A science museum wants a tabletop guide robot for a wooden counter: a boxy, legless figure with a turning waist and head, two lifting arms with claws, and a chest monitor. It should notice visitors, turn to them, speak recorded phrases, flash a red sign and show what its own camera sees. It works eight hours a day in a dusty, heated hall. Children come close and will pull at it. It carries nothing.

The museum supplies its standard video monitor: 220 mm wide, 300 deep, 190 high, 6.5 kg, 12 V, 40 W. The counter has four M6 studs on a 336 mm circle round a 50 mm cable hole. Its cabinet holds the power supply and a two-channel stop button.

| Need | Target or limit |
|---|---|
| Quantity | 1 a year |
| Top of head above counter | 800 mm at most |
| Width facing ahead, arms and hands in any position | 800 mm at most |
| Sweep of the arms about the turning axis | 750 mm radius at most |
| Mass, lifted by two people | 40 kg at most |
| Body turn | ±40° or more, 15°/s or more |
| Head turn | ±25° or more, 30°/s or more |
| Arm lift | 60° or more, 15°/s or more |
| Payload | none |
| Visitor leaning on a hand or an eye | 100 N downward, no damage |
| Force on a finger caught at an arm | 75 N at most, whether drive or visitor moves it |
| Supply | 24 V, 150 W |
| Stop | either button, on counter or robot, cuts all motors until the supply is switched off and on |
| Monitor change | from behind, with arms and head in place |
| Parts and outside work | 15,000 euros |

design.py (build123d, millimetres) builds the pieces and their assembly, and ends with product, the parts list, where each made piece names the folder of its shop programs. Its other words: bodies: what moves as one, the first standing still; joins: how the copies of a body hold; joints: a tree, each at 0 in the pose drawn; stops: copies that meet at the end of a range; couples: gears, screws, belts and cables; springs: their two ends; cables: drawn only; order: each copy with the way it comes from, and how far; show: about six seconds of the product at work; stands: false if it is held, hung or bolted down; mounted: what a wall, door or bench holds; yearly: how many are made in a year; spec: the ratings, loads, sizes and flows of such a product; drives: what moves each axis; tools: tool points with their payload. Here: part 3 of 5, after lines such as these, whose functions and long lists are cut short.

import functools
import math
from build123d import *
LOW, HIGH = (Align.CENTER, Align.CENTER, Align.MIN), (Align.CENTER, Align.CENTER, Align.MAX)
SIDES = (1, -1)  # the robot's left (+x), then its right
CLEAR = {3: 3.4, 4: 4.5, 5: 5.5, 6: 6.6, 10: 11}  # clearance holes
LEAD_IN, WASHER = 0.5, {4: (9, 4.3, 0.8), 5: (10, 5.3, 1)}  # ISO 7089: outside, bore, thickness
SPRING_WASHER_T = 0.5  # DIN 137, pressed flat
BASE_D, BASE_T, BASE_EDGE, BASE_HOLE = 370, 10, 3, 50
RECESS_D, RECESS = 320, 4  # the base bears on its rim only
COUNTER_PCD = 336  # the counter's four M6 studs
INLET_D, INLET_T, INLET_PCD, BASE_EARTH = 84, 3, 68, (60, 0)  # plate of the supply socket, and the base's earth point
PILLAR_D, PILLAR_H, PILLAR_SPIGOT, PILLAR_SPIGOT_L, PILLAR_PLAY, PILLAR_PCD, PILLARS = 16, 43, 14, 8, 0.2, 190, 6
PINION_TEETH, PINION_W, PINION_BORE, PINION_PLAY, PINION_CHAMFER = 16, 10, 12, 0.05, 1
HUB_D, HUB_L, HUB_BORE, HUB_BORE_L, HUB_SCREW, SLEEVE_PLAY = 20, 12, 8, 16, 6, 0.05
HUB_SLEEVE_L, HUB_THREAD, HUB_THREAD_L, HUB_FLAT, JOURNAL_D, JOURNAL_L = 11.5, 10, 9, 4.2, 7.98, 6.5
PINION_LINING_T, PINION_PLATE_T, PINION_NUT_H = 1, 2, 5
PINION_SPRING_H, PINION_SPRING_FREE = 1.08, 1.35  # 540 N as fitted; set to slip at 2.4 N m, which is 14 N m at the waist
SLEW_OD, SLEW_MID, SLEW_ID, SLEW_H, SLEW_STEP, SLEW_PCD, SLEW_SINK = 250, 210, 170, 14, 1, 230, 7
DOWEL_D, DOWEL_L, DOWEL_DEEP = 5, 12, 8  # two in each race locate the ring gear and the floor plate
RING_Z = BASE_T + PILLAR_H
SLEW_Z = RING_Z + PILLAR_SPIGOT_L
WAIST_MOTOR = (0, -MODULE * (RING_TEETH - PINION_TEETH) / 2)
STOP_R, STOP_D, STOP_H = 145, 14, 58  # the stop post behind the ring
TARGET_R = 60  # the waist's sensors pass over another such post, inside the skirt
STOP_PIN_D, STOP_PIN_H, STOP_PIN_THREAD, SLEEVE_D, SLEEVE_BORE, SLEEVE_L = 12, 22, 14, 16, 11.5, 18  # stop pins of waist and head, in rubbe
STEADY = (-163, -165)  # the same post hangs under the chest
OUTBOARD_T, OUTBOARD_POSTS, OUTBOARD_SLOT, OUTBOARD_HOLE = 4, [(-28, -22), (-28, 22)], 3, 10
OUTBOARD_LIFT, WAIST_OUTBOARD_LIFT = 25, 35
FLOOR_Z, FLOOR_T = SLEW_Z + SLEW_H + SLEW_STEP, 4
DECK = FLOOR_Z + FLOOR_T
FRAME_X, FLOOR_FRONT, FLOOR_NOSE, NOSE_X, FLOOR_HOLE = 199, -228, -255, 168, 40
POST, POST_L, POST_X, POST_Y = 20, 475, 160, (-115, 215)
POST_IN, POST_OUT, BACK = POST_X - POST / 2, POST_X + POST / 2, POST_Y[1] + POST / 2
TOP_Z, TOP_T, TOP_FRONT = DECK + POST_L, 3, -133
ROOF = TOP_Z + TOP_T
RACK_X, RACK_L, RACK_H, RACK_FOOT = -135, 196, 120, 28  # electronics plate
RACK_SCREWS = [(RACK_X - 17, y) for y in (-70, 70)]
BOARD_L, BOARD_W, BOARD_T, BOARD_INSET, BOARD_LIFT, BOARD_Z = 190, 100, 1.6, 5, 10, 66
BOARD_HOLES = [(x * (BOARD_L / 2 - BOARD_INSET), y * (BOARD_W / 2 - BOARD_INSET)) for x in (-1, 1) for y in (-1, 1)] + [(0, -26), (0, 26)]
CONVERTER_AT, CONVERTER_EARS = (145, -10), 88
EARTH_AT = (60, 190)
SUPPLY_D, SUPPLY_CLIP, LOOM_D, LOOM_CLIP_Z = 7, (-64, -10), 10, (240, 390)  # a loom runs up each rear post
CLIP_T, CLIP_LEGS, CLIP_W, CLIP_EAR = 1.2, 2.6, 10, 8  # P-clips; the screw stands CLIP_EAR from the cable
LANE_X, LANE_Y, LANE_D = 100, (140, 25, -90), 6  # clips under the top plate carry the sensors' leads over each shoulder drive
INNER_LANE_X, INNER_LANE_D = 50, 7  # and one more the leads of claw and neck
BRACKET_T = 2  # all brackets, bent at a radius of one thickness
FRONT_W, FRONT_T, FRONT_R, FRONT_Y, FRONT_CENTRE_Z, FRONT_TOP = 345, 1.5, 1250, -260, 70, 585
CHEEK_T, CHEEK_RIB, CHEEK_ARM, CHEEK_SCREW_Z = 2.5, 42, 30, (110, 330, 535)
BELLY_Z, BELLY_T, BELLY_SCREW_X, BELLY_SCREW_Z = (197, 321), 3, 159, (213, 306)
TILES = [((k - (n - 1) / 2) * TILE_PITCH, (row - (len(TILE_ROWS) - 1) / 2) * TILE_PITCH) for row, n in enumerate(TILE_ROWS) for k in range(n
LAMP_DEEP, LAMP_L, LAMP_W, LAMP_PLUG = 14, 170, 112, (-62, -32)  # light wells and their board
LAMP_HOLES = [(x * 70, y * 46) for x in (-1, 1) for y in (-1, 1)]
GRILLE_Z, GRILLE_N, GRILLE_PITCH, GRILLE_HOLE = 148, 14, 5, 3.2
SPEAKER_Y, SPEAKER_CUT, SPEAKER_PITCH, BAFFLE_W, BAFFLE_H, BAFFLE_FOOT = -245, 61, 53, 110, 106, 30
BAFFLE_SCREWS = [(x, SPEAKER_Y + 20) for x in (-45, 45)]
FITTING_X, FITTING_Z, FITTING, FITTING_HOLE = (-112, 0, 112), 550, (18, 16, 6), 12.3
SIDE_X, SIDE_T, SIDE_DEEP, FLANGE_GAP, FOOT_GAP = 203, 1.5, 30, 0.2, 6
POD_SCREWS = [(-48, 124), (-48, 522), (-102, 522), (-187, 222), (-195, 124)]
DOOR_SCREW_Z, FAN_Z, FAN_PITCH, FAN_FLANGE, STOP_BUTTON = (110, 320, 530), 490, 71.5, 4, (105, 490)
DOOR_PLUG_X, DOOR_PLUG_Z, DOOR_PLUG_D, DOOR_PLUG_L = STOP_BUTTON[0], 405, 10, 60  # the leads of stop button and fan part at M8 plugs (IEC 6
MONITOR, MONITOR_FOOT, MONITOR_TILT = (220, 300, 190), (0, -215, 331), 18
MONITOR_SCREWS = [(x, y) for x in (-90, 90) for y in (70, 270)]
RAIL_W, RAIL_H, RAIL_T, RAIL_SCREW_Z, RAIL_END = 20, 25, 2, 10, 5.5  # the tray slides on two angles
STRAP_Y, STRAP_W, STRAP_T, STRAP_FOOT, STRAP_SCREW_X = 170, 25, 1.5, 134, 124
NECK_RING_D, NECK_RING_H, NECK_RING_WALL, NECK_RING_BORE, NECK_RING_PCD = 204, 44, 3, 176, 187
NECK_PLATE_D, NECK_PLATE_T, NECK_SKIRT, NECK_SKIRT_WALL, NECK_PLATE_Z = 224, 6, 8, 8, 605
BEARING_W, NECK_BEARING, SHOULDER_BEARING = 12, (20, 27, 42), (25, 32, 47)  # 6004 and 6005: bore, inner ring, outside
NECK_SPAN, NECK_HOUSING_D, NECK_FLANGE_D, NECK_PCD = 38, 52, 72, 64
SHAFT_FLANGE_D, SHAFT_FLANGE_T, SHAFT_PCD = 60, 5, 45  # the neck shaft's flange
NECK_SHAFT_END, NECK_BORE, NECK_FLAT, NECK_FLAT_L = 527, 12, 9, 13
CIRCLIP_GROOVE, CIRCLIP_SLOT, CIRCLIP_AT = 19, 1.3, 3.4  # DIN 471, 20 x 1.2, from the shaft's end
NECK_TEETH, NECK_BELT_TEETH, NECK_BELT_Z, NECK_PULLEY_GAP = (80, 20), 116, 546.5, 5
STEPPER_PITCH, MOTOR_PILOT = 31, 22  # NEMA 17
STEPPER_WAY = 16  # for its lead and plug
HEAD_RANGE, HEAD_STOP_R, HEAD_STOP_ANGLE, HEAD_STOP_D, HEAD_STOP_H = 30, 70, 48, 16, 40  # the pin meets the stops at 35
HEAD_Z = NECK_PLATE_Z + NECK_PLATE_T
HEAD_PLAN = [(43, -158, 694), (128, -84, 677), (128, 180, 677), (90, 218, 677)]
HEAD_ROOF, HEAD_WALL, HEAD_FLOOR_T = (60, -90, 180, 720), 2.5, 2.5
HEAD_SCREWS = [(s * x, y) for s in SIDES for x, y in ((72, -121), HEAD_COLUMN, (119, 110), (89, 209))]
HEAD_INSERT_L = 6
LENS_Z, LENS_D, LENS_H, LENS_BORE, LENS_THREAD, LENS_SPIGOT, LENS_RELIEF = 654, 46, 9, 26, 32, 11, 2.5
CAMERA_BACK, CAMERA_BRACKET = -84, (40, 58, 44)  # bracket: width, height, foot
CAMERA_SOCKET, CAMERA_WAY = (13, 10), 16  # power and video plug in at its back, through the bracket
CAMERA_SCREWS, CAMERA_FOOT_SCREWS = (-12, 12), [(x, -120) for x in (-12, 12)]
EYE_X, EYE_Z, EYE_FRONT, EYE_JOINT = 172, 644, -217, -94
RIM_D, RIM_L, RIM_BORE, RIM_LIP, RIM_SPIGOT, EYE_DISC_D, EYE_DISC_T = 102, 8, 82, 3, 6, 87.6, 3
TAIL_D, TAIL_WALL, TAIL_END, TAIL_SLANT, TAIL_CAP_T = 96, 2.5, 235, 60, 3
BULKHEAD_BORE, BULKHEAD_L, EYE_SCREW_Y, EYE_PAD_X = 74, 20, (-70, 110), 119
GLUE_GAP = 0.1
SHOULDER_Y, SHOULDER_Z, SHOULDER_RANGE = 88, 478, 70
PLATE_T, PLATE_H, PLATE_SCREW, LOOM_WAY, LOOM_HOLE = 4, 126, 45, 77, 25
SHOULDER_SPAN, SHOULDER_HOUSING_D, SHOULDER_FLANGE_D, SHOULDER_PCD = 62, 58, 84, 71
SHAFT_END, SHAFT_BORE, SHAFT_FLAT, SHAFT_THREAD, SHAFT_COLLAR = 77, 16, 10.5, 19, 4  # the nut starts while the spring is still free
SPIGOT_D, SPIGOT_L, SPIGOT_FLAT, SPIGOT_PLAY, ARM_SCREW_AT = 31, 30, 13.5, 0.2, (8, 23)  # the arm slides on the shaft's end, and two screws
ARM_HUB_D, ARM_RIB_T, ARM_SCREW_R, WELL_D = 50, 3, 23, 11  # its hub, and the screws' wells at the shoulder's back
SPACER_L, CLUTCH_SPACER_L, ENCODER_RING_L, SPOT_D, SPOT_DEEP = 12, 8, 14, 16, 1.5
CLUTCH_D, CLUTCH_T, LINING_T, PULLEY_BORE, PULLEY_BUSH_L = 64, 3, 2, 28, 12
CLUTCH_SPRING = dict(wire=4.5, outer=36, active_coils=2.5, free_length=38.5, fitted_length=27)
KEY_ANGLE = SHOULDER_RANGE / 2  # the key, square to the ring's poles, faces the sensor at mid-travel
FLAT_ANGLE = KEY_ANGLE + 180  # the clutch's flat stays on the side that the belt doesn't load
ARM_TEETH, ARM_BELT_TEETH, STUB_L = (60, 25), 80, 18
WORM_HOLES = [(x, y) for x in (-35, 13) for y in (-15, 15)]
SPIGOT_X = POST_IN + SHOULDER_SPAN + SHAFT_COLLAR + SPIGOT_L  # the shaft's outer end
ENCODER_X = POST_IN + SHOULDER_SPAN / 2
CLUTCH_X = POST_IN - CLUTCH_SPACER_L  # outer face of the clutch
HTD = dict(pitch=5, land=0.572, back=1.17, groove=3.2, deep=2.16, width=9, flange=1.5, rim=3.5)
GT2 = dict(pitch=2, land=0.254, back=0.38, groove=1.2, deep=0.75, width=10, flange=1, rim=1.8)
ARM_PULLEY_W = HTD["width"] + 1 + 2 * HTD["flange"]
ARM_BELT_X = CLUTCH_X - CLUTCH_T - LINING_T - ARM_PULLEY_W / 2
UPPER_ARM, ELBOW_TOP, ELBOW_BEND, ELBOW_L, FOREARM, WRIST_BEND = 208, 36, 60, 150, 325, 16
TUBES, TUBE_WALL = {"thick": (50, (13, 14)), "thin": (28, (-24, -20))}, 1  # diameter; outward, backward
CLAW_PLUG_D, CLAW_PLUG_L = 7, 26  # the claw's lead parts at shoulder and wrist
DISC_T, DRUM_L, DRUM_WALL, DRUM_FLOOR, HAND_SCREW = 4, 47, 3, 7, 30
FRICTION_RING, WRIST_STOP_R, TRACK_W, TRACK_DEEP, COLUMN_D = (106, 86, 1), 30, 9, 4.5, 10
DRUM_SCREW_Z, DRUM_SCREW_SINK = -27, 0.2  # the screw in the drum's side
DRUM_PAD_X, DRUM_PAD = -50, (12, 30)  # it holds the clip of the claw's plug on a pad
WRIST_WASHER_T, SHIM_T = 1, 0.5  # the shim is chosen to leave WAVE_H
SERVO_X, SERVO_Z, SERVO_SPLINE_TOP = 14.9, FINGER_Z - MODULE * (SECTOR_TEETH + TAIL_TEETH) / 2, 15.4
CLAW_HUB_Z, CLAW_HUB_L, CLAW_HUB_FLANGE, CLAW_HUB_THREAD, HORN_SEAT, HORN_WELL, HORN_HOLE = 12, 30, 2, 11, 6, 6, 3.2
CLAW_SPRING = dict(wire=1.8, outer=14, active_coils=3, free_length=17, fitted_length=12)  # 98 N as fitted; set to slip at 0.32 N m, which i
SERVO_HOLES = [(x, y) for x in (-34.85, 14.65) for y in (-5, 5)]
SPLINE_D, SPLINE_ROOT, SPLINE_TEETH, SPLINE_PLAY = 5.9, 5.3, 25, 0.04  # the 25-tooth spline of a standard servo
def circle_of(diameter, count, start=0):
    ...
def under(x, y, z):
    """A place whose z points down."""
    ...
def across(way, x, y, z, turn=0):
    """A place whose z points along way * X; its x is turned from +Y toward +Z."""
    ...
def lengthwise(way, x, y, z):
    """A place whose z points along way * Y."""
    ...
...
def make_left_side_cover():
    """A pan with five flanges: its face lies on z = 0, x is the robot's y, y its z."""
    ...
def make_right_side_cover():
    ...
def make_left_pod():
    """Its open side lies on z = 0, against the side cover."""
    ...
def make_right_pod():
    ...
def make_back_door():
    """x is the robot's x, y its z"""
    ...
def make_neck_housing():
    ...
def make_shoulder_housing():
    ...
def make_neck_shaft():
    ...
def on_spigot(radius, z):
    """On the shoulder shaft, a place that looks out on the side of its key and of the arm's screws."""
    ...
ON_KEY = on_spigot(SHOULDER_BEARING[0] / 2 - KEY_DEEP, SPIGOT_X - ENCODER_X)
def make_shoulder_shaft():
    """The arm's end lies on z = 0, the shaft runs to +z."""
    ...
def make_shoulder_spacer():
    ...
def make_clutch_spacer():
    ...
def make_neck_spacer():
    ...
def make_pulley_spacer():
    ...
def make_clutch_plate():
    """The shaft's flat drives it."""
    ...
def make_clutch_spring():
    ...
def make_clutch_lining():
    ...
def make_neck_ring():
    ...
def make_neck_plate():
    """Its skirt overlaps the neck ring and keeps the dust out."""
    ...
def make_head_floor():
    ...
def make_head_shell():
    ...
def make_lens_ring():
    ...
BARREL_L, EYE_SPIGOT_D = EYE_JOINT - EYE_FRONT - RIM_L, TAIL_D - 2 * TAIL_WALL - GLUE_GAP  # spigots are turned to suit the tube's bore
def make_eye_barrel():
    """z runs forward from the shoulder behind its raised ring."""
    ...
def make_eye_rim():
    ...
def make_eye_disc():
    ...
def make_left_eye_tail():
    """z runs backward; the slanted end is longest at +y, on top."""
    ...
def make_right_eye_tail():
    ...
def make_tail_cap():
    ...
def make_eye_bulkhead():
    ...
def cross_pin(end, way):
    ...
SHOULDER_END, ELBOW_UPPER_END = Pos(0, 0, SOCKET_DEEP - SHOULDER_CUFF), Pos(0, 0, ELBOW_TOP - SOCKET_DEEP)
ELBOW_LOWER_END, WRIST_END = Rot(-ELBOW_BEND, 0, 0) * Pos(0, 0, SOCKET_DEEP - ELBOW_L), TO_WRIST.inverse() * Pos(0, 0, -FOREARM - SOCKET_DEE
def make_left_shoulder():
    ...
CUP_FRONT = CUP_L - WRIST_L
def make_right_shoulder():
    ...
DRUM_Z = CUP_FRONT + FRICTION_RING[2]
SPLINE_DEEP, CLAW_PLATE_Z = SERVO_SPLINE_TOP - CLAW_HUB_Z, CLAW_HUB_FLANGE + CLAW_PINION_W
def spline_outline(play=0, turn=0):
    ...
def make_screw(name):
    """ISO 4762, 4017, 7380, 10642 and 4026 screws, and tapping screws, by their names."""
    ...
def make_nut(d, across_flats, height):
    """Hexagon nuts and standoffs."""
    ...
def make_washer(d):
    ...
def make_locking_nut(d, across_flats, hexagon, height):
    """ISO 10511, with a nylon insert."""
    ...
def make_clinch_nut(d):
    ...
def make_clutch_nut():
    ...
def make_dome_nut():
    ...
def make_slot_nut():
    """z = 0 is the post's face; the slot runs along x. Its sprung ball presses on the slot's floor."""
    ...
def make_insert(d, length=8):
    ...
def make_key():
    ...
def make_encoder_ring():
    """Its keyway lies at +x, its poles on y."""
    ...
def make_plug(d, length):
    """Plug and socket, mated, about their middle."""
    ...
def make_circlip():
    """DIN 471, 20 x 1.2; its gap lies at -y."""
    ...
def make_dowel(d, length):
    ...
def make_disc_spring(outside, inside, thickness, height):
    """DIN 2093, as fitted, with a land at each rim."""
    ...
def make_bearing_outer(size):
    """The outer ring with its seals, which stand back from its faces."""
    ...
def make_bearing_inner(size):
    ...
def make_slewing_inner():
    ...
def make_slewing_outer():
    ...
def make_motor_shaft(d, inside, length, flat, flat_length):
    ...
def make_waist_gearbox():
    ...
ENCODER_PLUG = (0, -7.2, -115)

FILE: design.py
def make_waist_motor():
    """The can, with the encoder and its plug behind it."""
    with BuildPart() as motor:
        turned((0, -110.5), (16.1, -110.5), (16.1, -96.5), (17.9, -96.5), (17.9, -39.5), (0, -39.5))
        with Locations(ENCODER_PLUG):
            Box(15, 5, 5, align=LOW)
    return motor.part


WORM_AXIS = across(-1, -40, 0, -16.5)  # where the can leaves the gearbox


def make_worm_gearbox():
    with BuildPart() as gearbox:
        with BuildSketch():
            with Locations((-11, 0)):
                RectangleRounded(58, 40, 3)
        extrude(amount=-33)
        Cylinder(6.5, 1, align=LOW)
        Hole(4.05)
        with Locations(*WORM_HOLES):
            bore(4, 6)
    return gearbox.part


def make_worm_motor():
    with BuildPart() as motor:
        with Locations(WORM_AXIS):
            Cylinder(15.75, 52, align=LOW)
            Cylinder(6.3, 54.4, align=LOW)
    return motor.part


def make_worm_motor_tags():
    with BuildPart() as tags:
        with Locations(WORM_AXIS), Locations(*[(s * 10.4, 0, 56) for s in SIDES]):
            Box(0.5, 2.8, 8)
            Cylinder(0.6, 3, rotation=(0, 90, 0), mode=Mode.SUBTRACT)
    return tags.part


def stepper_length(top, length):
    with BuildSketch(Plane.XY.offset(top)) as section:
        Rectangle(42.3, 42.3)
        chamfer(section.vertices(), 4.5)
    extrude(section.sketch, amount=-length)


def make_stepper_caps():
    with BuildPart() as caps:
        stepper_length(0, 8)
        stepper_length(-31, 9)
        Cylinder(MOTOR_PILOT / 2, 2, align=LOW)
        with Locations((0, 0, 2)):
            bore(5.2, 9)
        with GridLocations(STEPPER_PITCH, STEPPER_PITCH, 2, 2):
            bore(3, 4.5)
    return caps.part


def make_stepper_stator():
    with BuildPart() as stator:
        stepper_length(-8, 23)
    return stator.part


def set_screws(form, hub_l, *radii):
    """Two places in a pulley's hub: over the shaft's flat, and a quarter turn on."""
    return [Rot(0, 0, 90 * k) * across(1, radius, 0, form["width"] / 2 + 0.5 + form["flange"] + hub_l / 2) for k, radius in enumerate(radii)]


def make_pulley(form, teeth, hole, hub=0, hub_l=0, screw=0):
    """A flanged pulley about its belt's middle; the hub lies at +z, its set screws at +x and +y."""
    r, face = teeth * form["pitch"] / (2 * math.pi) - form["land"], form["width"] / 2 + 0.5
    with BuildPart() as pulley:
        with BuildSketch():
            Circle(r)
            with PolarLocations(r, teeth):
                SlotOverall(2 * form["deep"], form["groove"], mode=Mode.SUBTRACT)
        extrude(amount=face, both=True)
        with Locations((0, 0, face), under(0, 0, -face)):
            Cylinder(r + form["rim"], form["flange"], align=LOW)
        if hub:
            with Locations((0, 0, face + form["flange"])):
                Cylinder(hub / 2, hub_l, align=LOW)
            with Locations(*set_screws(form, hub_l, hub / 2, hub / 2)):
                bore(screw, (hub - hole) / 2 + 1.5)
        Hole(hole / 2)
    return pulley.part


def make_belt(form, teeth, belt_teeth):
    """Round the large pulley at the origin and the small one on +x."""
    (big, small), centres = (n * form["pitch"] / (2 * math.pi) for n in teeth), belt_centres(form, teeth, belt_teeth)
    wrap = math.pi / 2 + math.asin((big - small) / centres)
    run, loop = centres * math.sin(wrap), belt_teeth * form["pitch"]

    def point(s, out):
        """s along the pitch line from behind the large pulley, out from that line."""
        s = (s + loop / 2) % loop - loop / 2
        side, s = math.copysign(1, s), abs(s)
        straight = min(max(s - big * wrap, 0), run)
        turn, centre, r = (min(s / big, wrap), 0, big) if straight < run else (wrap + (s - big * wrap - run) / small, centres, small)
        straight *= straight < run
        return centre - (r + out) * math.cos(turn) + straight * math.sin(wrap), side * ((r + out) * math.sin(turn) + straight * math.cos(wrap))

    land, root, crest = 0.04 - form["land"], 0.41 * form["groove"], 0.19 * form["groove"]
    tooth = [(-root, land), (-crest, land - 0.88 * form["deep"]), (crest, land - 0.88 * form["deep"]), (root, land)]
    leave, meet = big * wrap, big * wrap + run
    with BuildPart() as belt:
        with BuildSketch():
            with BuildLine():
                for stations in ((-leave, 0, leave), (meet, loop / 2, -meet)):
                    ThreePointArc(*[point(s, form["back"]) for s in stations])
                for side in SIDES:
                    Line(point(side * leave, form["back"]), point(side * meet, form["back"]))
            make_face()
            Polygon(*[point(k * form["pitch"] + s, out) for k in range(belt_teeth) for s, out in tooth][::-1], align=None, mode=Mode.SUBTRACT)
        extrude(amount=form["width"] / 2, both=True)
    return belt.part


def make_servo():
    with BuildPart() as servo:
        with Locations((-10.1, 0, -26.7)):
            Box(40.4, 20, 36.7, align=LOW)
        with BuildSketch():
            with Locations((-10.1, 0)):
                RectangleRounded(54.5, 20, 1.6)
            holes(4.4, SERVO_HOLES)
        extrude(amount=2.5)
        with Locations((0, 0, 10)):
            Cylinder(6.5, 1.6, align=LOW)
        with Locations((0, 0, 11.6)):
            bore(6.3, 2)
    return servo.part


def make_servo_output():
    with BuildPart() as output:
        with BuildSketch(Plane.XY.offset(SERVO_SPLINE_TOP)):
            Polygon(*spline_outline(turn=90), align=None)
        extrude(amount=-3.8)
        with Locations((0, 0, 9.6)):
            Cylinder(SPLINE_D / 2, 2, align=LOW)
        with Locations((0, 0, SERVO_SPLINE_TOP)):
            bore(3, 4.8)
    return output.part


SENSOR_L = 40


def make_barrel_sensor(length=SENSOR_L):
    """M8 x 1; it senses at z = 0 and its lead leaves at +z."""
    with BuildPart() as sensor:
        turned((0, 0), (3.5, 0), (4, 0.5), (4, length - 4), (3, length - 4), (2.5, length), (0, length))
    return sensor.part


def make_p_clip(d):
    """Its foot lies on z = 0; the cable runs along y."""
    with BuildPart() as clip:
        with BuildSketch(Plane.XZ):
            Rectangle(d / 2 + CLIP_EAR + CLIP_W / 2, CLIP_LEGS, align=(Align.MIN, Align.MIN))
            with Locations((0, d / 2 + CLIP_T)):
                Circle(d / 2 + CLIP_T)
                Circle(d / 2, mode=Mode.SUBTRACT)
        extrude(amount=CLIP_W / 2, both=True)
        with Locations((d / 2 + CLIP_EAR, 0, CLIP_LEGS)):
            bore(4.4, CLIP_LEGS)
    return clip.part


def make_socket_boot():
    """It grips the socket's back and the leads, so that the waist's twist stays off the solder cups."""
    with BuildPart() as boot:
        turned((10.05, 0), (11.5, 0), (11.5, 13), (8.5, 21), (8.5, 27), (7, 27), (7, 20.5), (10.05, 12.5))
    return boot.part


def make_outboard_bush():
    with BuildPart() as bush:
        turned((4.02, -4.5), (OUTBOARD_HOLE / 2 - 0.45, -4.5), (OUTBOARD_HOLE / 2, -3.7), (OUTBOARD_HOLE / 2, 0), (7.5, 0), (7.5, 1), (4.3, 1), (4.02, 0.7))
    return bush.part


def make_bush(d, hole, length):
    """A flanged nylon bush that guards cables at the mouth of a bore."""
    with BuildPart() as bush:
        turned((hole / 2, -length), (d / 2, -length), (d / 2, 0), (d / 2 + 1.5, 0), (d / 2 + 1.5, 1), (hole / 2 + 0.5, 1), (hole / 2, 0.5))
    return bush.part


def make_presence_sensor():
    with BuildPart() as sensor:
        Box(*FITTING, align=LOW)
        chamfer(sensor.faces().sort_by(Axis.Z)[-1].edges(), 0.8)
        with Locations((0, 0, FITTING[2])):
            Box(FITTING[0] - 4, FITTING[1] - 4, 1, align=HIGH, mode=Mode.SUBTRACT)
        Cylinder(6, 16, align=HIGH)
    return sensor.part


def make_sensor_window():
    with BuildPart() as window:
        Box(FITTING[0] - 4, FITTING[1] - 4, 1, align=HIGH)
    return window.part

def make_socket():
    """GX20: the panel's back lies on z = 0, the plug comes from +z."""
    with BuildPart() as socket:
        turned((0, -8.5), (10, -8.5), (10, -2.5), (12, -2.5), (12, 0), (10, 0), (10, 13), (8.5, 13), (8.5, 2), (0, 2))
        with Locations(*[(x, y, -13.5) for x, y in [(0, 0), *circle_of(11, 7)]]):
            Cylinder(0.75, 24, align=LOW)
    return socket.part


def make_converter():
    with BuildPart() as converter:
        Box(46, 74, 26, align=LOW)
        with Locations((0, 0, 26)), GridLocations(6, 0, 7, 1):
            Box(3, 74, 5, align=HIGH, mode=Mode.SUBTRACT)  # fins
        with BuildSketch():
            RectangleRounded(20, CONVERTER_EARS + 12, 3)
            holes(CLEAR[4], [(0, s * CONVERTER_EARS / 2) for s in SIDES])
        extrude(amount=2)
    return converter.part


def make_ring_terminal():
    with BuildPart() as terminal:
        with BuildSketch():
            Circle(4)
            Rectangle(10, 4, align=(Align.MIN, Align.CENTER))
            Circle(2.15, mode=Mode.SUBTRACT)
        extrude(amount=0.8)
        with Locations(across(1, 8, 0, 2)):
            Cylinder(2, 8, align=LOW)
    return terminal.part


def make_speaker():
    """The flange's back lies on z = 0, the sound goes to +z."""
    with BuildPart() as speaker:
        with BuildSketch():
            RectangleRounded(66, 66, 6)
            holes(3.6, SPEAKER_SCREWS)
            Circle(29, mode=Mode.SUBTRACT)
        extrude(amount=1.5)
        turned((0, -33), (22.5, -33), (22.5, -19), (20, -19), (30, -3), (30, 1), (28, 1), (9, -11), (0, -8))
    return speaker.part


def make_fan():
    with BuildPart() as fan:
        with BuildSketch():
            RectangleRounded(80, 80, 4)
            Circle(38.2, mode=Mode.SUBTRACT)
            holes(4.3, [(x, z - FAN_Z) for x, z in FAN_SCREWS])
        extrude(amount=25)
        with Locations((0, 0, FAN_FLANGE)):
            add(make_ring(120, 79, 25 - 2 * FAN_FLANGE), mode=Mode.SUBTRACT)  # open corners
        Cylinder(17.5, 23, align=LOW)
        with Locations(Rot(0, 0, 0), Rot(0, 0, 90)):
            Box(78, 3, 2, align=LOW)  # struts
        with Locations(*[Rot(0, 0, 360 * k / 7) * Location((26, 0, 13), (45, 0, 0)) for k in range(7)]):
            Box(21, 18, 1.2)  # blades
    return fan.part


def make_stop_button():
    """The collar seats on the panel at z = 0."""
    with BuildPart() as button:
        turned((0, -14), (11, -14), (11, 0), (14.75, 0), (14.75, 11), (8, 11), (8, 20), (20, 20), (20, 33), (14, 39), (0, 39))
    return button.part


def make_stop_contacts():
    with BuildPart() as contacts:
        with Locations((0, 0, -14)):
            Box(20, 38, 33, align=HIGH)
    return contacts.part


def make_camera():
    """Its back lies on z = 0, it looks along +z."""
    with BuildPart() as camera:
        Box(36, 36, 40, align=LOW)
        chamfer(camera.edges().filter_by(Axis.Z), 3)
        turned((0, 40), (14, 40), (14, 50), (15, 50), (15, 62), (11, 62), (9, 59), (0, 61))
        Cylinder(CAMERA_SOCKET[0] / 2, CAMERA_SOCKET[1], align=HIGH)
        with Locations(*[under(x, 0, 0) for x in CAMERA_SCREWS]):
            bore(3, 6)
    return camera.part


SCREEN, SCREEN_Z, HOOD, HOOD_DEEP = (178, 140), 97, (200, 168), 16


def on_screen(depth):
    return Plane((0, depth, SCREEN_Z), x_dir=(1, 0, 0), z_dir=(0, -1, 0))


def make_monitor_case():
    width, depth, height = MONITOR
    with BuildPart() as case:
        with Locations((0, depth / 2, 0)):
            Box(width, depth, height, align=LOW)
        fillet(case.edges().filter_by(Axis.Y), 4)
        with Locations((0, (depth + HOOD_DEEP - 2) / 2, height / 2)):
            Box(width - 5, depth - HOOD_DEEP - 2, height - 5, mode=Mode.SUBTRACT)
        for size, y, corner in ((HOOD, 0, 3), (SCREEN, HOOD_DEEP, 10)):
            with BuildSketch(on_screen(y)):
                RectangleRounded(*size, corner)
        loft(mode=Mode.SUBTRACT)
        with Locations(*MONITOR_SCREWS):
            Cylinder(6, 10, align=LOW)
        with Locations(*[under(x, y, 0) for x, y in MONITOR_SCREWS]):
            bore(4, 9)
        with Locations((0, depth, height - 35)), GridLocations(10, 0, 15, 1):
            Box(4, 8, 40, mode=Mode.SUBTRACT)  # vents
    return case.part


def make_picture_tube():
    with BuildPart() as tube:
        with BuildSketch(on_screen(HOOD_DEEP)):
            RectangleRounded(SCREEN[0] - 0.4, SCREEN[1] - 0.4, 10)
        extrude(amount=14)
        with Locations((0, 4 + 600, SCREEN_Z)):
            Sphere(600, mode=Mode.INTERSECT)  # the domed screen
        for y, size, corner in ((HOOD_DEEP, (194, 156), 20), (55, (194, 156), 20), (115, (130, 110), 40), (165, (44, 44), 20)):
            with BuildSketch(on_screen(y)):
                RectangleRounded(*size, corner)
        loft(ruled=True)
        with Locations(on_screen(165)):
            Cylinder(11, 95, align=HIGH)
    return tube.part


def make_yoke():
    with BuildPart() as yoke:
        turned((11, 0), (42, 0), (42, 8), (22, 40), (26, 40), (26, 48), (11, 48))
    return yoke.part


def make_monitor_boards():
    """Main board with its line transformer, and the board on the tube's neck."""
    with BuildPart() as boards:
        with Locations((0, 190, 10)):
            Box(200, 200, 1.6, align=LOW)
        with Locations((70, 240, 10), (-65, 235, 10)):
            Box(40, 44, 48, align=LOW)
        with Locations((0, 260.8, SCREEN_Z)):
            Box(64, 1.6, 64)
        with Locations((0, 260.8, 10)):
            Box(20, 1.6, 60, align=LOW)  # its ribbon lead
    return boards.part


# ---------------------------------------------------------------- assembly
ON_RACK = Location((RACK_X, 0, DECK), (0, 0, 90))
ON_BOARD = ON_RACK * lengthwise(-1, 0, -BOARD_LIFT, BOARD_Z)
ON_LAMP_BOARD = ON_DIAMOND * Pos(0, 0, -LAMP_DEEP - BOARD_T)
ON_SPEAKER = lengthwise(-1, 0, SPEAKER_Y, GRILLE_Z)
ON_BUTTON = lengthwise(1, STOP_BUTTON[0], BACK + SIDE_T, STOP_BUTTON[1])
PINION_Z, SENSOR_GAP, WORM_SHAFT_L = RING_Z - PINION_CHAMFER, 1, 15
ON_HUB = Pos(*WAIST_MOTOR, PINION_Z + PINION_W + PINION_LINING_T)
PINION_PLATE_Z = PINION_Z - PINION_LINING_T - PINION_PLATE_T
HEAD_SENSOR_Z = NECK_PLATE_Z - STOP_PIN_H - SENSOR_GAP
PULLEY_FACE = ARM_BELT_X - ARM_PULLEY_W / 2
SPRING_X = PULLEY_FACE - LINING_T - CLUTCH_T
SCREWS = {  # threadlocker goes only on screws that touch nothing but metal; those in or through plastic go in dry
    "Base screw": "ISO10642 M6x20", "Inlet screw": "ISO7380 M4x8", "Race screw": "ISO4762 M6x20", "Floor screw": "ISO4762 M6x16", "Stop screw": "ISO4762 M6x16",
    "Waist motor screw": "ISO4762 M3x10", "Pinion set screw": "ISO4026 M4x6", "Outboard screw": "ISO7380 M5x12", "Post screw": "ISO7380 M5x16", "Deck screw": "ISO7380 M4x6",
    "Earth screw": "ISO7380 M4x6", "Clip screw": "ISO7380 M4x8", "Board screw": "ISO7380 M3x6", "Speaker screw": "ISO7380 M3x6", "Plate screw": "ISO7380 M4x10",
    "Housing screw": "ISO7380 M5x10", "Worm motor screw": "ISO4017 M4x10", "Pulley set screw": "ISO4026 M4x6", "Small set screw": "ISO4026 M3x5", "Neck housing screw": "ISO7380 M4x8",
    "Stepper screw": "ISO4762 M3x6", "Neck ring screw": "ISO7380 M3x6", "Neck screw": "ISO4762 M5x14", "Camera screw": "ISO7380 M3x6", "Head screw": "ISO7380 M3x8",
    "Eye screw": "ISO4762 M4x16", "Monitor screw": "ISO7380 M4x10", "Strap screw": "ISO7380 M4x6", "Tray screw": "ISO7380 M4x8", "Rail screw": "ISO7380 M4x8", "Rail stop": "ISO4762 M4x6", "Cheek screw": "ISO7380 M4x8",
    "Belly screw": "ISO7380 M5x12", "Lamp screw": "TAPPING 2.9x9.5", "Cover screw": "ISO7380 M4x8", "Pod screw": "TAPPING 4.2x13", "Door screw": "ISO7380 M4x6", "Fan screw": "ISO7380 M4x12",
    "Arm screw": "ISO4762 M5x16", "Drum screw": "ISO10642 M4x16", "Wrist stop screw": "ISO4762 M5x8", "Hand screw": "ISO10642 M4x12", "Servo screw": "TAPPING 2.9x9.5", "Horn screw": "ISO7380 M3x6",
    "Roof clip screw": "ISO7380 M4x6", "Door clip screw": "ISO7380 M4x12",
}


def screws(name, places, washer=None):
    return [place * Pos(0, 0, WASHER[washer][2] if washer else 0) * make_screw(SCREWS[name]) for place in places]


def each(piece, places):
    return [place * piece for place in places]


def at(z, points):
    return [Pos(x, y, z) for x, y in points]


def below(z, points):
    return [under(x, y, z) for x, y in points]


def shoulders(x, way=1, turn=0, points=((0, 0),)):
    return [on_shoulder(s, x, way, turn, y, z) for s in SIDES for y, z in points]


def outboards(*places):
    return [frame * place for frame in OUTBOARD_PLATES for place in places]


def wrists(*places):
    return [wrist(s) * place for s in SIDES for place in places]


def on_eye(side, y, way):
    """A place on an eye's axis whose x points at the head."""
    return Plane((side * EYE_X, y, EYE_Z), x_dir=(-side, 0, 0), z_dir=(0, way, 0)).location


def on_tail(side):
    return on_eye(1, EYE_JOINT, 1) if side > 0 else Pos(-2 * EYE_X, 0, 0) * on_eye(1, EYE_JOINT, 1)


def tube_places(kind, frame, z):
    x, y = TUBES[kind][1]
    return [frame(s) * Pos(s * x, y, z) for s in SIDES]


def cross_pins(side):
    elbow = upper_arm(side) * Pos(0, 0, -UPPER_ARM)
    ends = [(upper_arm(side), SHOULDER_END, -1), (elbow, ELBOW_UPPER_END, 1), (elbow, ELBOW_LOWER_END, -1), (wrist(side), WRIST_END, 1)]
    return [Pos((side - 1) * TUBES["thick"][1][0], 0, 0) * frame * cross_pin(end, way) for frame, end, way in ends]


MOTOR_AT = [(-ARM_CENTRES, 0)]
WORM_MOTORS = shoulders(POST_IN, -1, 90, MOTOR_AT)
SHAFTS = shoulders(SPIGOT_X, -1, FLAT_ANGLE)
RAILS = [ON_MONITOR * Plane((s * POST_IN, RAIL_Y, -BRACKET_T - RAIL_T), x_dir=(-s, 0, 0), z_dir=(0, s, 0)).location for s in SIDES]
RAIL_NUTS = [ON_MONITOR * under(s * RAIL_HOLE_X, y, -BRACKET_T - RAIL_T) for s in SIDES for y in (*RAIL_STOP_Y, RAIL_LOCK_Y)]
ON_DRUM_CLIP = across(1, DRUM_PAD_X, 0, DRUM_SCREW_Z - CLAW_PLUG_D / 2 - CLIP_EAR, 90)
ON_DRUM_PLUG = ON_DRUM_CLIP * lengthwise(1, 0, 0, CLIP_T + CLAW_PLUG_D / 2)
ON_CLAW_HUB = ON_SERVO * Location((0, 0, CLAW_HUB_Z), (0, 0, 90))
ON_CLAW_SPRING = ON_CLAW_HUB * Pos(0, 0, CLAW_PLATE_Z + PINION_PLATE_T)
SHOULDER_PLUG_X = SPIGOT_X - SPIGOT_L / 2  # it lies in the shaft's mouth, and comes out with the arm
STOP_PINS = [*below(FLOOR_Z, WAIST_STOPS), under(0, -HEAD_STOP_R, NECK_PLATE_Z)]
EARTHS = [Location((*EARTH_AT, DECK), (0, 0, -90)), Location((*BASE_EARTH, BASE_T), (0, 0, 90))]
LOOM_X, LOOM_FACE = POST_X + LOOM_D / 2 + CLIP_EAR, POST_Y[1] - POST / 2
LOOM_CLIPS = [Plane((s * LOOM_X, LOOM_FACE, z), x_dir=(-s, 0, 0), z_dir=(0, -1, 0)).location for s in SIDES for z in LOOM_CLIP_Z]
LANE_CLIPS, INNER_LANE_CLIPS = ([Plane((s * x, y, TOP_Z), x_dir=(s, 0, 0), z_dir=(0, 0, -1)).location for s in SIDES for y in row] for x, row in ((LANE_X, LANE_Y), (INNER_LANE_X, LANE_Y[:1])))
DOOR_CLIPS = [Plane((s * DOOR_PLUG_X, BACK, DOOR_PLUG_Z), x_dir=(-s, 0, 0), z_dir=(0, -1, 0)).location for s in SIDES]
DOOR_PLUG_Y = BACK - CLIP_T - DOOR_PLUG_D / 2
# seats of the screws and nuts that have washers
LANE_SEATS, DOOR_CLIP_SEATS = below(TOP_Z - CLIP_LEGS, LANE_SCREWS), [lengthwise(-1, x, BACK - CLIP_LEGS, z) for x, z in DOOR_CLIP_SCREWS]
CLIP_SEATS = [*[place * Pos(LOOM_X - POST_X, 0, CLIP_LEGS) for place in LOOM_CLIPS], Pos(*SUPPLY_CLIP_SCREW, DECK + CLIP_LEGS)]
RAIL_SEATS = [across(-s, s * (POST_IN - RAIL_T), y, z) for s in SIDES for y, z in RAIL_SCREWS]
TRAY_SEATS = [ON_MONITOR * Pos(s * RAIL_HOLE_X, RAIL_LOCK_Y, 0) for s in SIDES]
BELLY_SEATS = [on_front(x, arc, -BELLY_T) for x, arc in BELLY_SCREWS]
ARM_SEATS = [shaft * on_spigot(ARM_SCREW_R, z) for shaft in SHAFTS for z in ARM_SCREW_AT]
PLATE_SEATS = [across(-s, s * (POST_IN - PLATE_T), y, z) for s in SIDES for y, z in PLATE_SCREWS]
WORM_SEATS, NECK_SEATS = shoulders(POST_IN - PLATE_T, -1, 0, WORM_SCREWS), at(HEAD_Z + HEAD_FLOOR_T, circle_of(SHAFT_PCD, 4, 45))
OUTBOARD_SEATS = outboards(*at(OUTBOARD_T, OUTBOARD_POSTS))
# the pulleys that have hubs, and their set screws
MOTOR_PULLEYS, NECK_PULLEY, STEPPER_PULLEY = shoulders(ARM_BELT_X, 1, 0, MOTOR_AT), under(0, 0, NECK_BELT_Z), under(0, NECK_CENTRES, NECK_BELT_Z)
PULLEY_SCREWS = [*[pulley * place for pulley in MOTOR_PULLEYS for place in set_screws(HTD, 8, 9, 10)], *[NECK_PULLEY * place for place in set_screws(GT2, 8, NECK_FLAT + 6, NECK_BEARING[0] / 2 + 6)]]
STEPPER_PULLEY_SCREWS = [STEPPER_PULLEY * place for place in set_screws(GT2, 7, 7, 7.5)]
WAVE_Z = DRUM_Z + DRUM_FLOOR + WRIST_WASHER_T
# the slot nuts of the four posts (left front, left rear, right front, right rear), each from the bottom up
SLOT_NUTS = [
    sorted([across(-s, s * POST_IN, y, z, 90) for y, z in [*PLATE_SCREWS, *RAIL_SCREWS] if abs(y - post_y) < 1]
           + [across(s, s * POST_OUT, post_y, z, 90) for z in CHEEK_SCREW_Z if post_y < 0]
           + [lengthwise(1, s * POST_X, BACK, z) * Rot(0, 0, 90) for z in DOOR_SCREW_Z if post_y > 0], key=lambda place: place.position.Z)
    for s in SIDES for post_y in POST_Y]

if __name__ == "__main__":
    assembly = Compound(children=[
        # base and waist
        Location((0, 0, 0)) * make_base_plate(),  # Base plate-1
        *each(make_dome_nut(), at(BASE_T, circle_of(COUNTER_PCD, 4))),  # Counter nut
        *each(make_pillar(), at(BASE_T, circle_of(PILLAR_PCD, PILLARS))),  # Pillar
        *each(make_stop_post(), [Pos(0, STOP_R, BASE_T), under(*STEADY, FLOOR_Z), Pos(0, TARGET_R, BASE_T)]),  # Stop post
        *screws("Base screw", below(RECESS, BASE_SCREWS)),  # Base screw
        Pos(0, 0, BASE_T) * make_inlet_plate(),  # Inlet plate-1
        *screws("Inlet screw", at(BASE_T + INLET_T, circle_of(INLET_PCD, 3, 90))),  # Inlet screw
        under(0, 0, BASE_T + INLET_T) * make_socket(),  # Supply socket-1
        under(0, 0, BASE_T) * make_nut(20, 23, 2),  # Socket nut-1
        Pos(0, 0, BASE_T + INLET_T + 2.5) * make_socket_boot(),  # Socket boot-1
        Pos(0, 0, BASE_T) * make_waist_skirt(),  # Waist skirt-1
        Pos(0, 0, RING_Z) * make_ring_gear(),  # Ring gear-1
        Pos(0, 0, SLEW_Z) * make_slewing_inner(),  # Slewing ring inner race-1
        Pos(0, 0, SLEW_Z + SLEW_STEP) * make_slewing_outer(),  # Slewing ring outer race-1
        *each(make_dowel(DOWEL_D, DOWEL_L), [*below(SLEW_Z + DOWEL_DEEP, INNER_DOWELS), *at(FLOOR_Z - DOWEL_DEEP, OUTER_DOWELS)]),  # Race dowel
        *screws("Race screw", at(SLEW_Z + SLEW_H - SLEW_SINK, circle_of(PILLAR_PCD, PILLARS))),  # Race screw
        Pos(0, 0, FLOOR_Z) * make_floor_plate(),  # Floor plate-1
        *screws("Floor screw", at(DECK, [*circle_of(SLEW_PCD, PILLARS, 30), STEADY])),  # Floor screw
        under(*WAIST_MOTOR, DECK) * make_waist_gearbox(),  # Waist gearbox-1
        under(*WAIST_MOTOR, DECK) * make_waist_motor(),  # Waist motor-1
        under(*WAIST_MOTOR, DECK) * make_motor_shaft(8, 7, 20, 7, 15),  # Waist motor shaft-1
        *screws("Waist motor screw", below(FLOOR_Z, WAIST_MOTOR_SCREWS)),  # Waist motor screw
        Pos(*WAIST_MOTOR, PINION_Z) * make_waist_pinion(),  # Waist pinion-1
        ON_HUB * make_pinion_hub(),  # Pinion hub-1
        *screws("Pinion set screw", [ON_HUB * across(1, 9, 0, HUB_SCREW)]),  # Pinion set screw
        *each(make_pinion_lining(), [Pos(*WAIST_MOTOR, z) for z in (PINION_Z + PINION_W, PINION_Z - PINION_LINING_T)]),  # Pinion lining
        *each(make_pinion_plate(), [Pos(*WAIST_MOTOR, PINION_PLATE_Z), *wrists(ON_CLAW_HUB * Pos(0, 0, CLAW_PLATE_Z))]),  # Pinion plate
        under(*WAIST_MOTOR, PINION_PLATE_Z) * make_disc_spring(20, 10.2, 0.8, PINION_SPRING_H),  # Pinion spring-1
        *each(make_nut(HUB_THREAD, 16, PINION_NUT_H), [under(*WAIST_MOTOR, PINION_PLATE_Z - PINION_SPRING_H), *wrists(ON_CLAW_SPRING * Pos(0, 0, CLAW_SPRING["fitted_length"]))]),  # Pinion nut
        *each(make_nut(5, 8, WAIST_OUTBOARD_LIFT), [OUTBOARDS[0] * place for place in at(0, OUTBOARD_POSTS)]),  # Waist outboard post
        *each(make_nut(5, 8, OUTBOARD_LIFT), [frame * place for frame in OUTBOARDS[1:] for place in at(0, OUTBOARD_POSTS)]),  # Outboard post
        *each(make_outboard_plate(), OUTBOARD_PLATES),  # Outboard plate
        *each(make_outboard_bush(), outboards(under(0, 0, 0))),  # Outboard bush
        *each(make_washer(5), OUTBOARD_SEATS),  # Outboard washer
        *(screws("Outboard screw", OUTBOARD_SEATS, 5) + screws("Outboard screw", [frame * place for frame in OUTBOARDS for place in below(-PLATE_T, OUTBOARD_POSTS)])),  # Outboard screw
        *each(make_stop_pin(), STOP_PINS[:2]),  # Stop pin
        *each(make_ring(SLEEVE_D, SLEEVE_BORE, SLEEVE_L), [place * Pos(0, 0, STOP_PIN_H - SLEEVE_L - 1) for place in STOP_PINS]),  # Stop sleeve
        *screws("Stop screw", [*at(DECK, WAIST_STOPS), Pos(0, -HEAD_STOP_R, HEAD_Z + HEAD_FLOOR_T), *below(TOP_Z, HEAD_STOPS)]),  # Stop screw
        *each(make_barrel_sensor(), [*at(BASE_T + STOP_H + SENSOR_GAP, WAIST_SENSORS), under(0, -HEAD_STOP_R, HEAD_SENSOR_Z)]),  # Proximity sensor
        *each(make_nut(8, 13, 4), [*below(FLOOR_Z, WAIST_SENSORS), *at(DECK, WAIST_SENSORS), under(0, -HEAD_STOP_R, TOP_Z), Pos(0, -HEAD_STOP_R, ROOF), *[lengthwise(1, s * ENCODER_X, SHOULDER_Y + SHOULDER_HOUSING_D / 2 - SPOT_DEEP, SHOULDER_Z) for s in SIDES]]),  # Sensor nut
        # frame and electrics
        *each(make_post(), at(DECK, POSTS)),  # Post
        *each(make_slot_nut(), sum(SLOT_NUTS, [])),  # Slot nut
        *screws("Post screw", [*below(FLOOR_Z, POSTS), *at(ROOF, POSTS)]),  # Post screw
        Pos(0, 0, TOP_Z) * make_top_plate(),  # Top plate-1
        *each(make_clinch_nut(4), [*below(TOP_Z, ROOF_COVER_SCREWS), *[ON_MONITOR * under(s * STRAP_SCREW_X, STRAP_Y, -BRACKET_T) for s in SIDES], *at(DECK + SIDE_T, FLOOR_COVER_SCREWS), *RAIL_NUTS]),  # Clinch nut
        *each(make_clinch_nut(3), [*[ON_SPEAKER * place for place in below(-BRACKET_T, SPEAKER_SCREWS)], *at(HEAD_Z + HEAD_FLOOR_T + BRACKET_T, CAMERA_FOOT_SCREWS)]),  # Small clinch nut
        ON_RACK * make_electronics_plate(),  # Electronics plate-1
        *each(make_nut(3, 5.5, BOARD_LIFT), [ON_BOARD * under(x, y, 0) for x, y in BOARD_HOLES]),  # Board standoff
        ON_BOARD * make_controller_board(),  # Controller board-1
        *screws("Board screw", [ON_BOARD * place for place in [*below(-BOARD_LIFT - BRACKET_T, BOARD_HOLES), *at(BOARD_T, BOARD_HOLES)]]),  # Board screw
        Pos(*CONVERTER_AT, DECK) * make_converter(),  # Converter-1
        *each(make_ring_terminal(), EARTHS),  # Earth terminal
        *each(make_ring(7.6, 4.1, 0.9), [place * Pos(0, 0, 0.8) for place in EARTHS]),  # Lock washer
        *screws("Earth screw", [place * Pos(0, 0, 1.7) for place in EARTHS]),  # Earth screw
        Pos(0, 0, DECK) * make_bush(FLOOR_HOLE, FLOOR_HOLE - 4, 6),  # Floor cable bush-1
        Pos(*SUPPLY_CLIP, DECK) * make_p_clip(SUPPLY_D),  # Supply clip-1
        *each(make_p_clip(LOOM_D), LOOM_CLIPS),  # Loom clip
        *each(make_slot_nut(), [lengthwise(-1, s * POST_X, LOOM_FACE, z) * Rot(0, 0, 90) for s in SIDES for z in LOOM_CLIP_Z]),  # Clip nut
        *each(make_washer(4), CLIP_SEATS),  # Clip washer
        *screws("Clip screw", CLIP_SEATS, 4),  # Clip screw
        *each(make_p_clip(LANE_D), LANE_CLIPS),  # Roof clip
        *each(make_p_clip(INNER_LANE_D), INNER_LANE_CLIPS),  # Inner roof clip
        *each(make_washer(4), LANE_SEATS),  # Roof clip washer
        *screws("Roof clip screw", LANE_SEATS, 4),  # Roof clip screw
        Pos(0, SPEAKER_Y, DECK) * make_speaker_bracket(),  # Speaker bracket-1
        ON_SPEAKER * make_speaker(),  # Speaker-1
        *screws("Speaker screw", [ON_SPEAKER * place for place in at(1.5, SPEAKER_SCREWS)]),  # Speaker screw
        *screws("Deck screw", at(DECK + BRACKET_T, [*RACK_SCREWS, *BAFFLE_SCREWS, *CONVERTER_SCREWS])),  # Deck screw
        # monitor
        *each(make_monitor_rail(), RAILS),  # Monitor rail
        *each(make_washer(4), RAIL_SEATS),  # Rail washer
        *screws("Rail screw", RAIL_SEATS, 4),  # Rail screw
        *screws("Rail stop", [ON_MONITOR * Pos(s * RAIL_HOLE_X, y, -BRACKET_T) for s in SIDES for y in RAIL_STOP_Y]),  # Rail stop
        ON_MONITOR * Pos(0, 0, -BRACKET_T) * make_monitor_tray(),  # Monitor tray-1
        ON_MONITOR * make_monitor_case(),  # Monitor case-1
        ON_MONITOR * make_picture_tube(),  # Picture tube-1
        ON_MONITOR * lengthwise(1, 0, 165, SCREEN_Z) * make_yoke(),  # Deflection yoke-1
        ON_MONITOR * make_monitor_boards(),  # Monitor boards-1
        *screws("Monitor screw", [ON_MONITOR * place for place in below(-BRACKET_T, MONITOR_SCREWS)]),  # Monitor screw
        ON_MONITOR * Pos(0, STRAP_Y, 0) * make_monitor_strap(),  # Monitor strap-1
        *screws("Strap screw", [ON_MONITOR * Pos(s * STRAP_SCREW_X, STRAP_Y, STRAP_T) for s in SIDES]),  # Strap screw
        *each(make_washer(4), TRAY_SEATS),  # Tray washer
        *screws("Tray screw", TRAY_SEATS, 4),  # Tray screw
        # shoulder drives
        *each(make_shoulder_plate(), [across(1, x, SHOULDER_Y, SHOULDER_Z) for x in (POST_IN - PLATE_T, -POST_IN)]),  # Shoulder plate
        *each(make_washer(4), PLATE_SEATS),  # Plate washer
        *screws("Plate screw", PLATE_SEATS, 4),  # Plate screw
        *each(make_bush(LOOM_HOLE, LOOM_HOLE - 4, 6), shoulders(POST_IN - PLATE_T, -1, 0, [(LOOM_WAY, 0)])),  # Loom bush
        *each(make_shoulder_housing(), shoulders(POST_IN)),  # Shoulder housing
        *screws("Housing screw", shoulders(POST_IN - PLATE_T, -1, 0, circle_of(SHOULDER_PCD, 4))),  # Housing screw
        *each(make_bearing_outer(SHOULDER_BEARING), [on_shoulder(s, POST_IN + x) for s in SIDES for x in (0, SHOULDER_SPAN - BEARING_W)]),  # Shoulder bearing outer ring
        *each(make_bearing_inner(SHOULDER_BEARING), [on_shoulder(s, POST_IN + x) for s in SIDES for x in (0, SHOULDER_SPAN - BEARING_W)]),  # Shoulder bearing inner ring
        *each(make_shoulder_spacer(), [on_shoulder(s, x) for s in SIDES for x in (POST_IN + BEARING_W, ENCODER_X + ENCODER_RING_L / 2)]),  # Shoulder spacer
        *each(make_clutch_spacer(), shoulders(CLUTCH_X)),  # Clutch spacer
        *each(make_encoder_ring(), shoulders(ENCODER_X - ENCODER_RING_L / 2, 1, KEY_ANGLE)),  # Encoder ring
        *each(make_key(), [shaft * ON_KEY for shaft in SHAFTS]),  # Encoder key
        *each(make_barrel_sensor(), [lengthwise(1, s * ENCODER_X, SHOULDER_Y + 19, SHOULDER_Z) for s in SIDES]),  # Angle sensor
        *each(make_shoulder_shaft(), SHAFTS),  # Shoulder shaft
        *each(make_bush(SHAFT_BORE, SHAFT_BORE - 2, 8), shoulders(SHAFT_END, -1)),  # Shaft cable bush

        *each(make_clutch_plate(), [on_shoulder(s, x, -1, FLAT_ANGLE) for s in SIDES for x in (CLUTCH_X, SPRING_X + CLUTCH_T)]),  # Clutch plate
        *each(make_clutch_lining(), [on_shoulder(s, x, -1) for s in SIDES for x in (CLUTCH_X - CLUTCH_T, PULLEY_FACE)]),  # Clutch lining
        *each(make_pulley(HTD, ARM_TEETH[0], PULLEY_BORE), shoulders(ARM_BELT_X)),  # Arm pulley
        *each(make_ring(PULLEY_BORE, SHOULDER_BEARING[0] + 0.06, PULLEY_BUSH_L), shoulders(ARM_BELT_X - PULLEY_BUSH_L / 2)),  # Pulley bush
        *each(make_clutch_spring(), shoulders(SPRING_X, -1)),  # Clutch spring
        *each(make_clutch_nut(), shoulders(SPRING_X - CLUTCH_SPRING["fitted_length"], -1)),  # Clutch nut
        *each(make_worm_gearbox(), WORM_MOTORS),  # Shoulder gearbox
        *each(make_worm_motor(), WORM_MOTORS),  # Shoulder motor
        *each(make_worm_motor_tags(), WORM_MOTORS),  # Shoulder motor tags
        *each(make_motor_shaft(8, 33, WORM_SHAFT_L, 7, 12), shoulders(POST_IN, -1, 0, MOTOR_AT)),  # Shoulder motor shaft
        *each(make_washer(4), WORM_SEATS),  # Worm motor washer
        *screws("Worm motor screw", WORM_SEATS, 4),  # Worm motor screw
        *each(make_pulley(HTD, ARM_TEETH[1], 8.02, 23, 8, 4), MOTOR_PULLEYS),  # Motor pulley
        *each(make_dowel(8, STUB_L), shoulders(POST_IN - WORM_SHAFT_L - 0.5, -1, 0, MOTOR_AT)),  # Pulley stub
        *screws("Pulley set screw", PULLEY_SCREWS),  # Pulley set screw
        *each(make_belt(HTD, ARM_TEETH, ARM_BELT_TEETH), shoulders(ARM_BELT_X, 1, 180)),  # Arm belt
        # neck
        Pos(0, 0, ROOF) * make_neck_housing(),  # Neck housing-1
        *screws("Neck housing screw", below(TOP_Z, circle_of(NECK_PCD, 4, 45))),  # Neck housing screw
        *each(make_bearing_outer(NECK_BEARING), [Pos(0, 0, ROOF + z) for z in (0, NECK_SPAN - BEARING_W)]),  # Neck bearing outer ring
        *each(make_bearing_inner(NECK_BEARING), [Pos(0, 0, ROOF + z) for z in (0, NECK_SPAN - BEARING_W)]),  # Neck bearing inner ring
        Pos(0, 0, ROOF + BEARING_W) * make_neck_spacer(),  # Neck spacer-1
        Pos(0, 0, ROOF - NECK_PULLEY_GAP) * make_pulley_spacer(),  # Pulley spacer-1
        under(0, 0, NECK_PLATE_Z) * make_neck_shaft(),  # Neck shaft-1
        under(0, 0, NECK_SHAFT_END) * make_bush(NECK_BORE, 10, 8),  # Neck cable bush-1
        NECK_PULLEY * make_pulley(GT2, NECK_TEETH[0], 20, 36, 8, 4),  # Neck pulley-1
        Pos(0, 0, NECK_SHAFT_END + CIRCLIP_AT) * Rot(0, 0, 90) * make_circlip(),  # Neck circlip-1
        under(0, NECK_CENTRES, ROOF) * make_stepper_caps(),  # Neck motor-1
        under(0, NECK_CENTRES, ROOF) * make_stepper_stator(),  # Neck motor stator-1
        under(0, NECK_CENTRES, ROOF) * make_motor_shaft(5, 6.8, 24, 4.5, 15),  # Neck motor shaft-1
        *screws("Stepper screw", below(TOP_Z, STEPPER_SCREWS)),  # Stepper screw
        STEPPER_PULLEY * make_pulley(GT2, NECK_TEETH[1], 5, 16, 7, 3),  # Stepper pulley-1
        *screws("Small set screw", STEPPER_PULLEY_SCREWS),  # Small set screw
        Pos(*STEPPER_LEAD_HOLE, ROOF) * make_bush(STEPPER_WAY, STEPPER_WAY - 2, 5),  # Stepper cable bush-1
        Location((0, 0, NECK_BELT_Z), (0, 0, 90)) * make_belt(GT2, NECK_TEETH, NECK_BELT_TEETH),  # Neck belt-1
        *each(make_head_stop(), at(ROOF, HEAD_STOPS)),  # Head stop
        Pos(0, 0, ROOF) * make_neck_ring(),  # Neck ring-1
        *screws("Neck ring screw", at(ROOF + NECK_RING_WALL, RING_SCREWS)),  # Neck ring screw
        # head
        Pos(0, 0, NECK_PLATE_Z) * make_neck_plate(),  # Neck plate-1
        Pos(0, 0, HEAD_Z) * make_head_floor(),  # Head floor-1
        under(0, -HEAD_STOP_R, HEAD_Z) * make_head_pin(),  # Head pin-1
        *each(make_ring(*WASHER[5][:2], SPRING_WASHER_T), NECK_SEATS),  # Neck washer
        *screws("Neck screw", [seat * Pos(0, 0, SPRING_WASHER_T) for seat in NECK_SEATS]),  # Neck screw
        Location((0, CAMERA_BACK + BRACKET_T, HEAD_Z + HEAD_FLOOR_T), (0, 0, 180)) * make_camera_bracket(),  # Camera bracket-1
        lengthwise(-1, 0, CAMERA_BACK, LENS_Z) * make_camera(),  # Camera-1
        *screws("Camera screw", [*[lengthwise(1, x, CAMERA_BACK + BRACKET_T, LENS_Z) for x in CAMERA_SCREWS], *below(HEAD_Z, CAMERA_FOOT_SCREWS)]),  # Camera screw
        Pos(0, 0, HEAD_Z) * make_head_shell(),  # Head shell-1
        *each(make_insert(3, HEAD_INSERT_L), below(HEAD_Z + HEAD_FLOOR_T, HEAD_SCREWS)),  # Head insert
        *screws("Head screw", below(HEAD_Z, HEAD_SCREWS)),  # Head screw
        lengthwise(-1, 0, HEAD_PLAN[0][1], LENS_Z) * make_lens_ring(),  # Lens ring-1
        lengthwise(1, 0, HEAD_PLAN[0][1] + HEAD_WALL, LENS_Z) * make_nut(LENS_THREAD, 38, 5),  # Lens nut-1
        *each(make_eye_barrel(), [on_eye(s, EYE_JOINT, -1) for s in SIDES]),  # Eye barrel
        *each(make_eye_rim(), [on_eye(s, EYE_FRONT + RIM_L, -1) for s in SIDES]),  # Eye rim
        *each(make_eye_disc(), [on_eye(s, EYE_FRONT + RIM_LIP, 1) for s in SIDES]),  # Eye disc
        on_tail(1) * make_left_eye_tail(),  # Left eye tail-1
        on_tail(-1) * make_right_eye_tail(),  # Right eye tail-1
        *each(make_tail_cap(), [on_tail(s) * Location((0, 0, TAIL_END - EYE_JOINT), (TAIL_SLANT, 0, 0)) for s in SIDES]),  # Tail cap
        *each(make_eye_bulkhead(), [on_eye(s, EYE_SCREW_Y[1] - BULKHEAD_L / 2, 1) for s in SIDES]),  # Eye bulkhead
        *each(make_insert(4), [across(-s, s * (EYE_X - EYE_SPIGOT_D / 2 + GLUE_GAP), y, EYE_Z) for s in SIDES for y in EYE_SCREW_Y]),  # Eye insert
        *screws("Eye screw", [across(-s, s * EYE_PAD_X, y, EYE_Z) for s in SIDES for y in EYE_SCREW_Y]),  # Eye screw
        # blue front
        Location((0, 0, 0)) * make_front_panel(),  # Front panel-1
        *each(make_cheek(), [across(1, x, 0, 0) for x in (POST_OUT, -POST_OUT - CHEEK_T)]),  # Cheek
        Location((0, 0, 0)) * make_front_cap(),  # Front cap-1
        *screws("Cheek screw", [across(s, s * (POST_OUT + CHEEK_T), POST_Y[0], z) for s in SIDES for z in CHEEK_SCREW_Z]),  # Cheek screw
        Location((0, 0, 0)) * make_screen_frame(),  # Screen frame-1
        Location((0, 0, 0)) * make_belly_cover(),  # Belly cover-1
        Location((0, 0, 0)) * make_lamp_housing(),  # Lamp housing-1
        *each(make_tile(), [ON_DIAMOND * Pos(x, y, -tile_seat(y)) for x, y in TILES]),  # Tile
        ON_LAMP_BOARD * make_lamp_board(),  # Lamp board-1
        *screws("Lamp screw", [ON_LAMP_BOARD * place for place in below(0, LAMP_HOLES)]),  # Lamp screw
        *each(make_insert(5), [*[on_front(x, arc, FRONT_T) for x, arc in BELLY_SCREWS], *wrists(Pos(0, -WRIST_STOP_R, CUP_FRONT))]),  # Insert
        *each(make_washer(5), BELLY_SEATS),  # Belly washer
        *screws("Belly screw", BELLY_SEATS, 5),  # Belly screw
        *each(make_presence_sensor(), [on_front(x, arc_of(FITTING_Z)) for x in FITTING_X]),  # Presence sensor
        *each(make_sensor_window(), [on_front(x, arc_of(FITTING_Z), -FITTING[2]) for x in FITTING_X]),  # Sensor window
        *each(make_nut(12, 17, 4), [on_front(x, arc_of(FITTING_Z), FRONT_T + 0.02) * Rot(180, 0, 0) for x in FITTING_X]),  # Presence sensor nut
        # sides and back
        across(1, SIDE_X, 0, 0) * make_left_side_cover(),  # Left side cover-1
        across(1, -SIDE_X, 0, 0) * make_right_side_cover(),  # Right side cover-1
        *screws("Cover screw", [*below(FLOOR_Z, FLOOR_COVER_SCREWS), *at(ROOF + SIDE_T, ROOF_COVER_SCREWS)]),  # Cover screw
        across(1, SIDE_X, 0, 0) * make_left_pod(),  # Left pod-1
        across(1, -SIDE_X, 0, 0) * make_right_pod(),  # Right pod-1
        *screws("Pod screw", [across(-s, s * (SIDE_X - SIDE_T), y, z) for s in SIDES for y, z in POD_SCREWS]),  # Pod screw
        lengthwise(-1, 0, BACK + SIDE_T, 0) * make_back_door(),  # Back door-1
        *screws("Door screw", [lengthwise(1, s * POST_X, BACK + SIDE_T, z) for s in SIDES for z in DOOR_SCREW_Z]),  # Door screw
        lengthwise(-1, 0, BACK, FAN_Z) * make_fan(),  # Fan-1
        *screws("Fan screw", [lengthwise(1, x, BACK + SIDE_T, z) for x, z in FAN_SCREWS]),  # Fan screw
        *each(make_locking_nut(4, 7, 3.2, 5), [lengthwise(-1, x, BACK - FAN_FLANGE, z) for x, z in FAN_SCREWS]),  # Fan nut
        ON_BUTTON * make_stop_button(),  # Stop button-1
        ON_BUTTON * under(0, 0, -SIDE_T) * make_nut(22, 27, 6),  # Stop button nut-1
        ON_BUTTON * make_stop_contacts(),  # Stop contacts-1
        Pos(DOOR_PLUG_X, DOOR_PLUG_Y, DOOR_PLUG_Z) * make_plug(DOOR_PLUG_D, DOOR_PLUG_L),  # Stop plug-1
        Pos(-DOOR_PLUG_X, DOOR_PLUG_Y, DOOR_PLUG_Z) * make_plug(DOOR_PLUG_D, DOOR_PLUG_L),  # Fan plug-1
        *each(make_p_clip(DOOR_PLUG_D), DOOR_CLIPS),  # Door clip
        *screws("Door clip screw", [lengthwise(1, x, BACK + SIDE_T, z) for x, z in DOOR_CLIP_SCREWS]),  # Door clip screw
        *each(make_washer(4), DOOR_CLIP_SEATS),  # Door clip washer
        *each(make_locking_nut(4, 7, 3.2, 5), [seat * Pos(0, 0, WASHER[4][2]) for seat in DOOR_CLIP_SEATS]),  # Door clip nut
        # arms
        upper_arm(1) * make_left_shoulder(),  # Left shoulder-1
        upper_arm(-1) * make_right_shoulder(),  # Right shoulder-1
        *each(make_washer(5), ARM_SEATS),  # Arm washer
        *screws("Arm screw", ARM_SEATS, 5),  # Arm screw
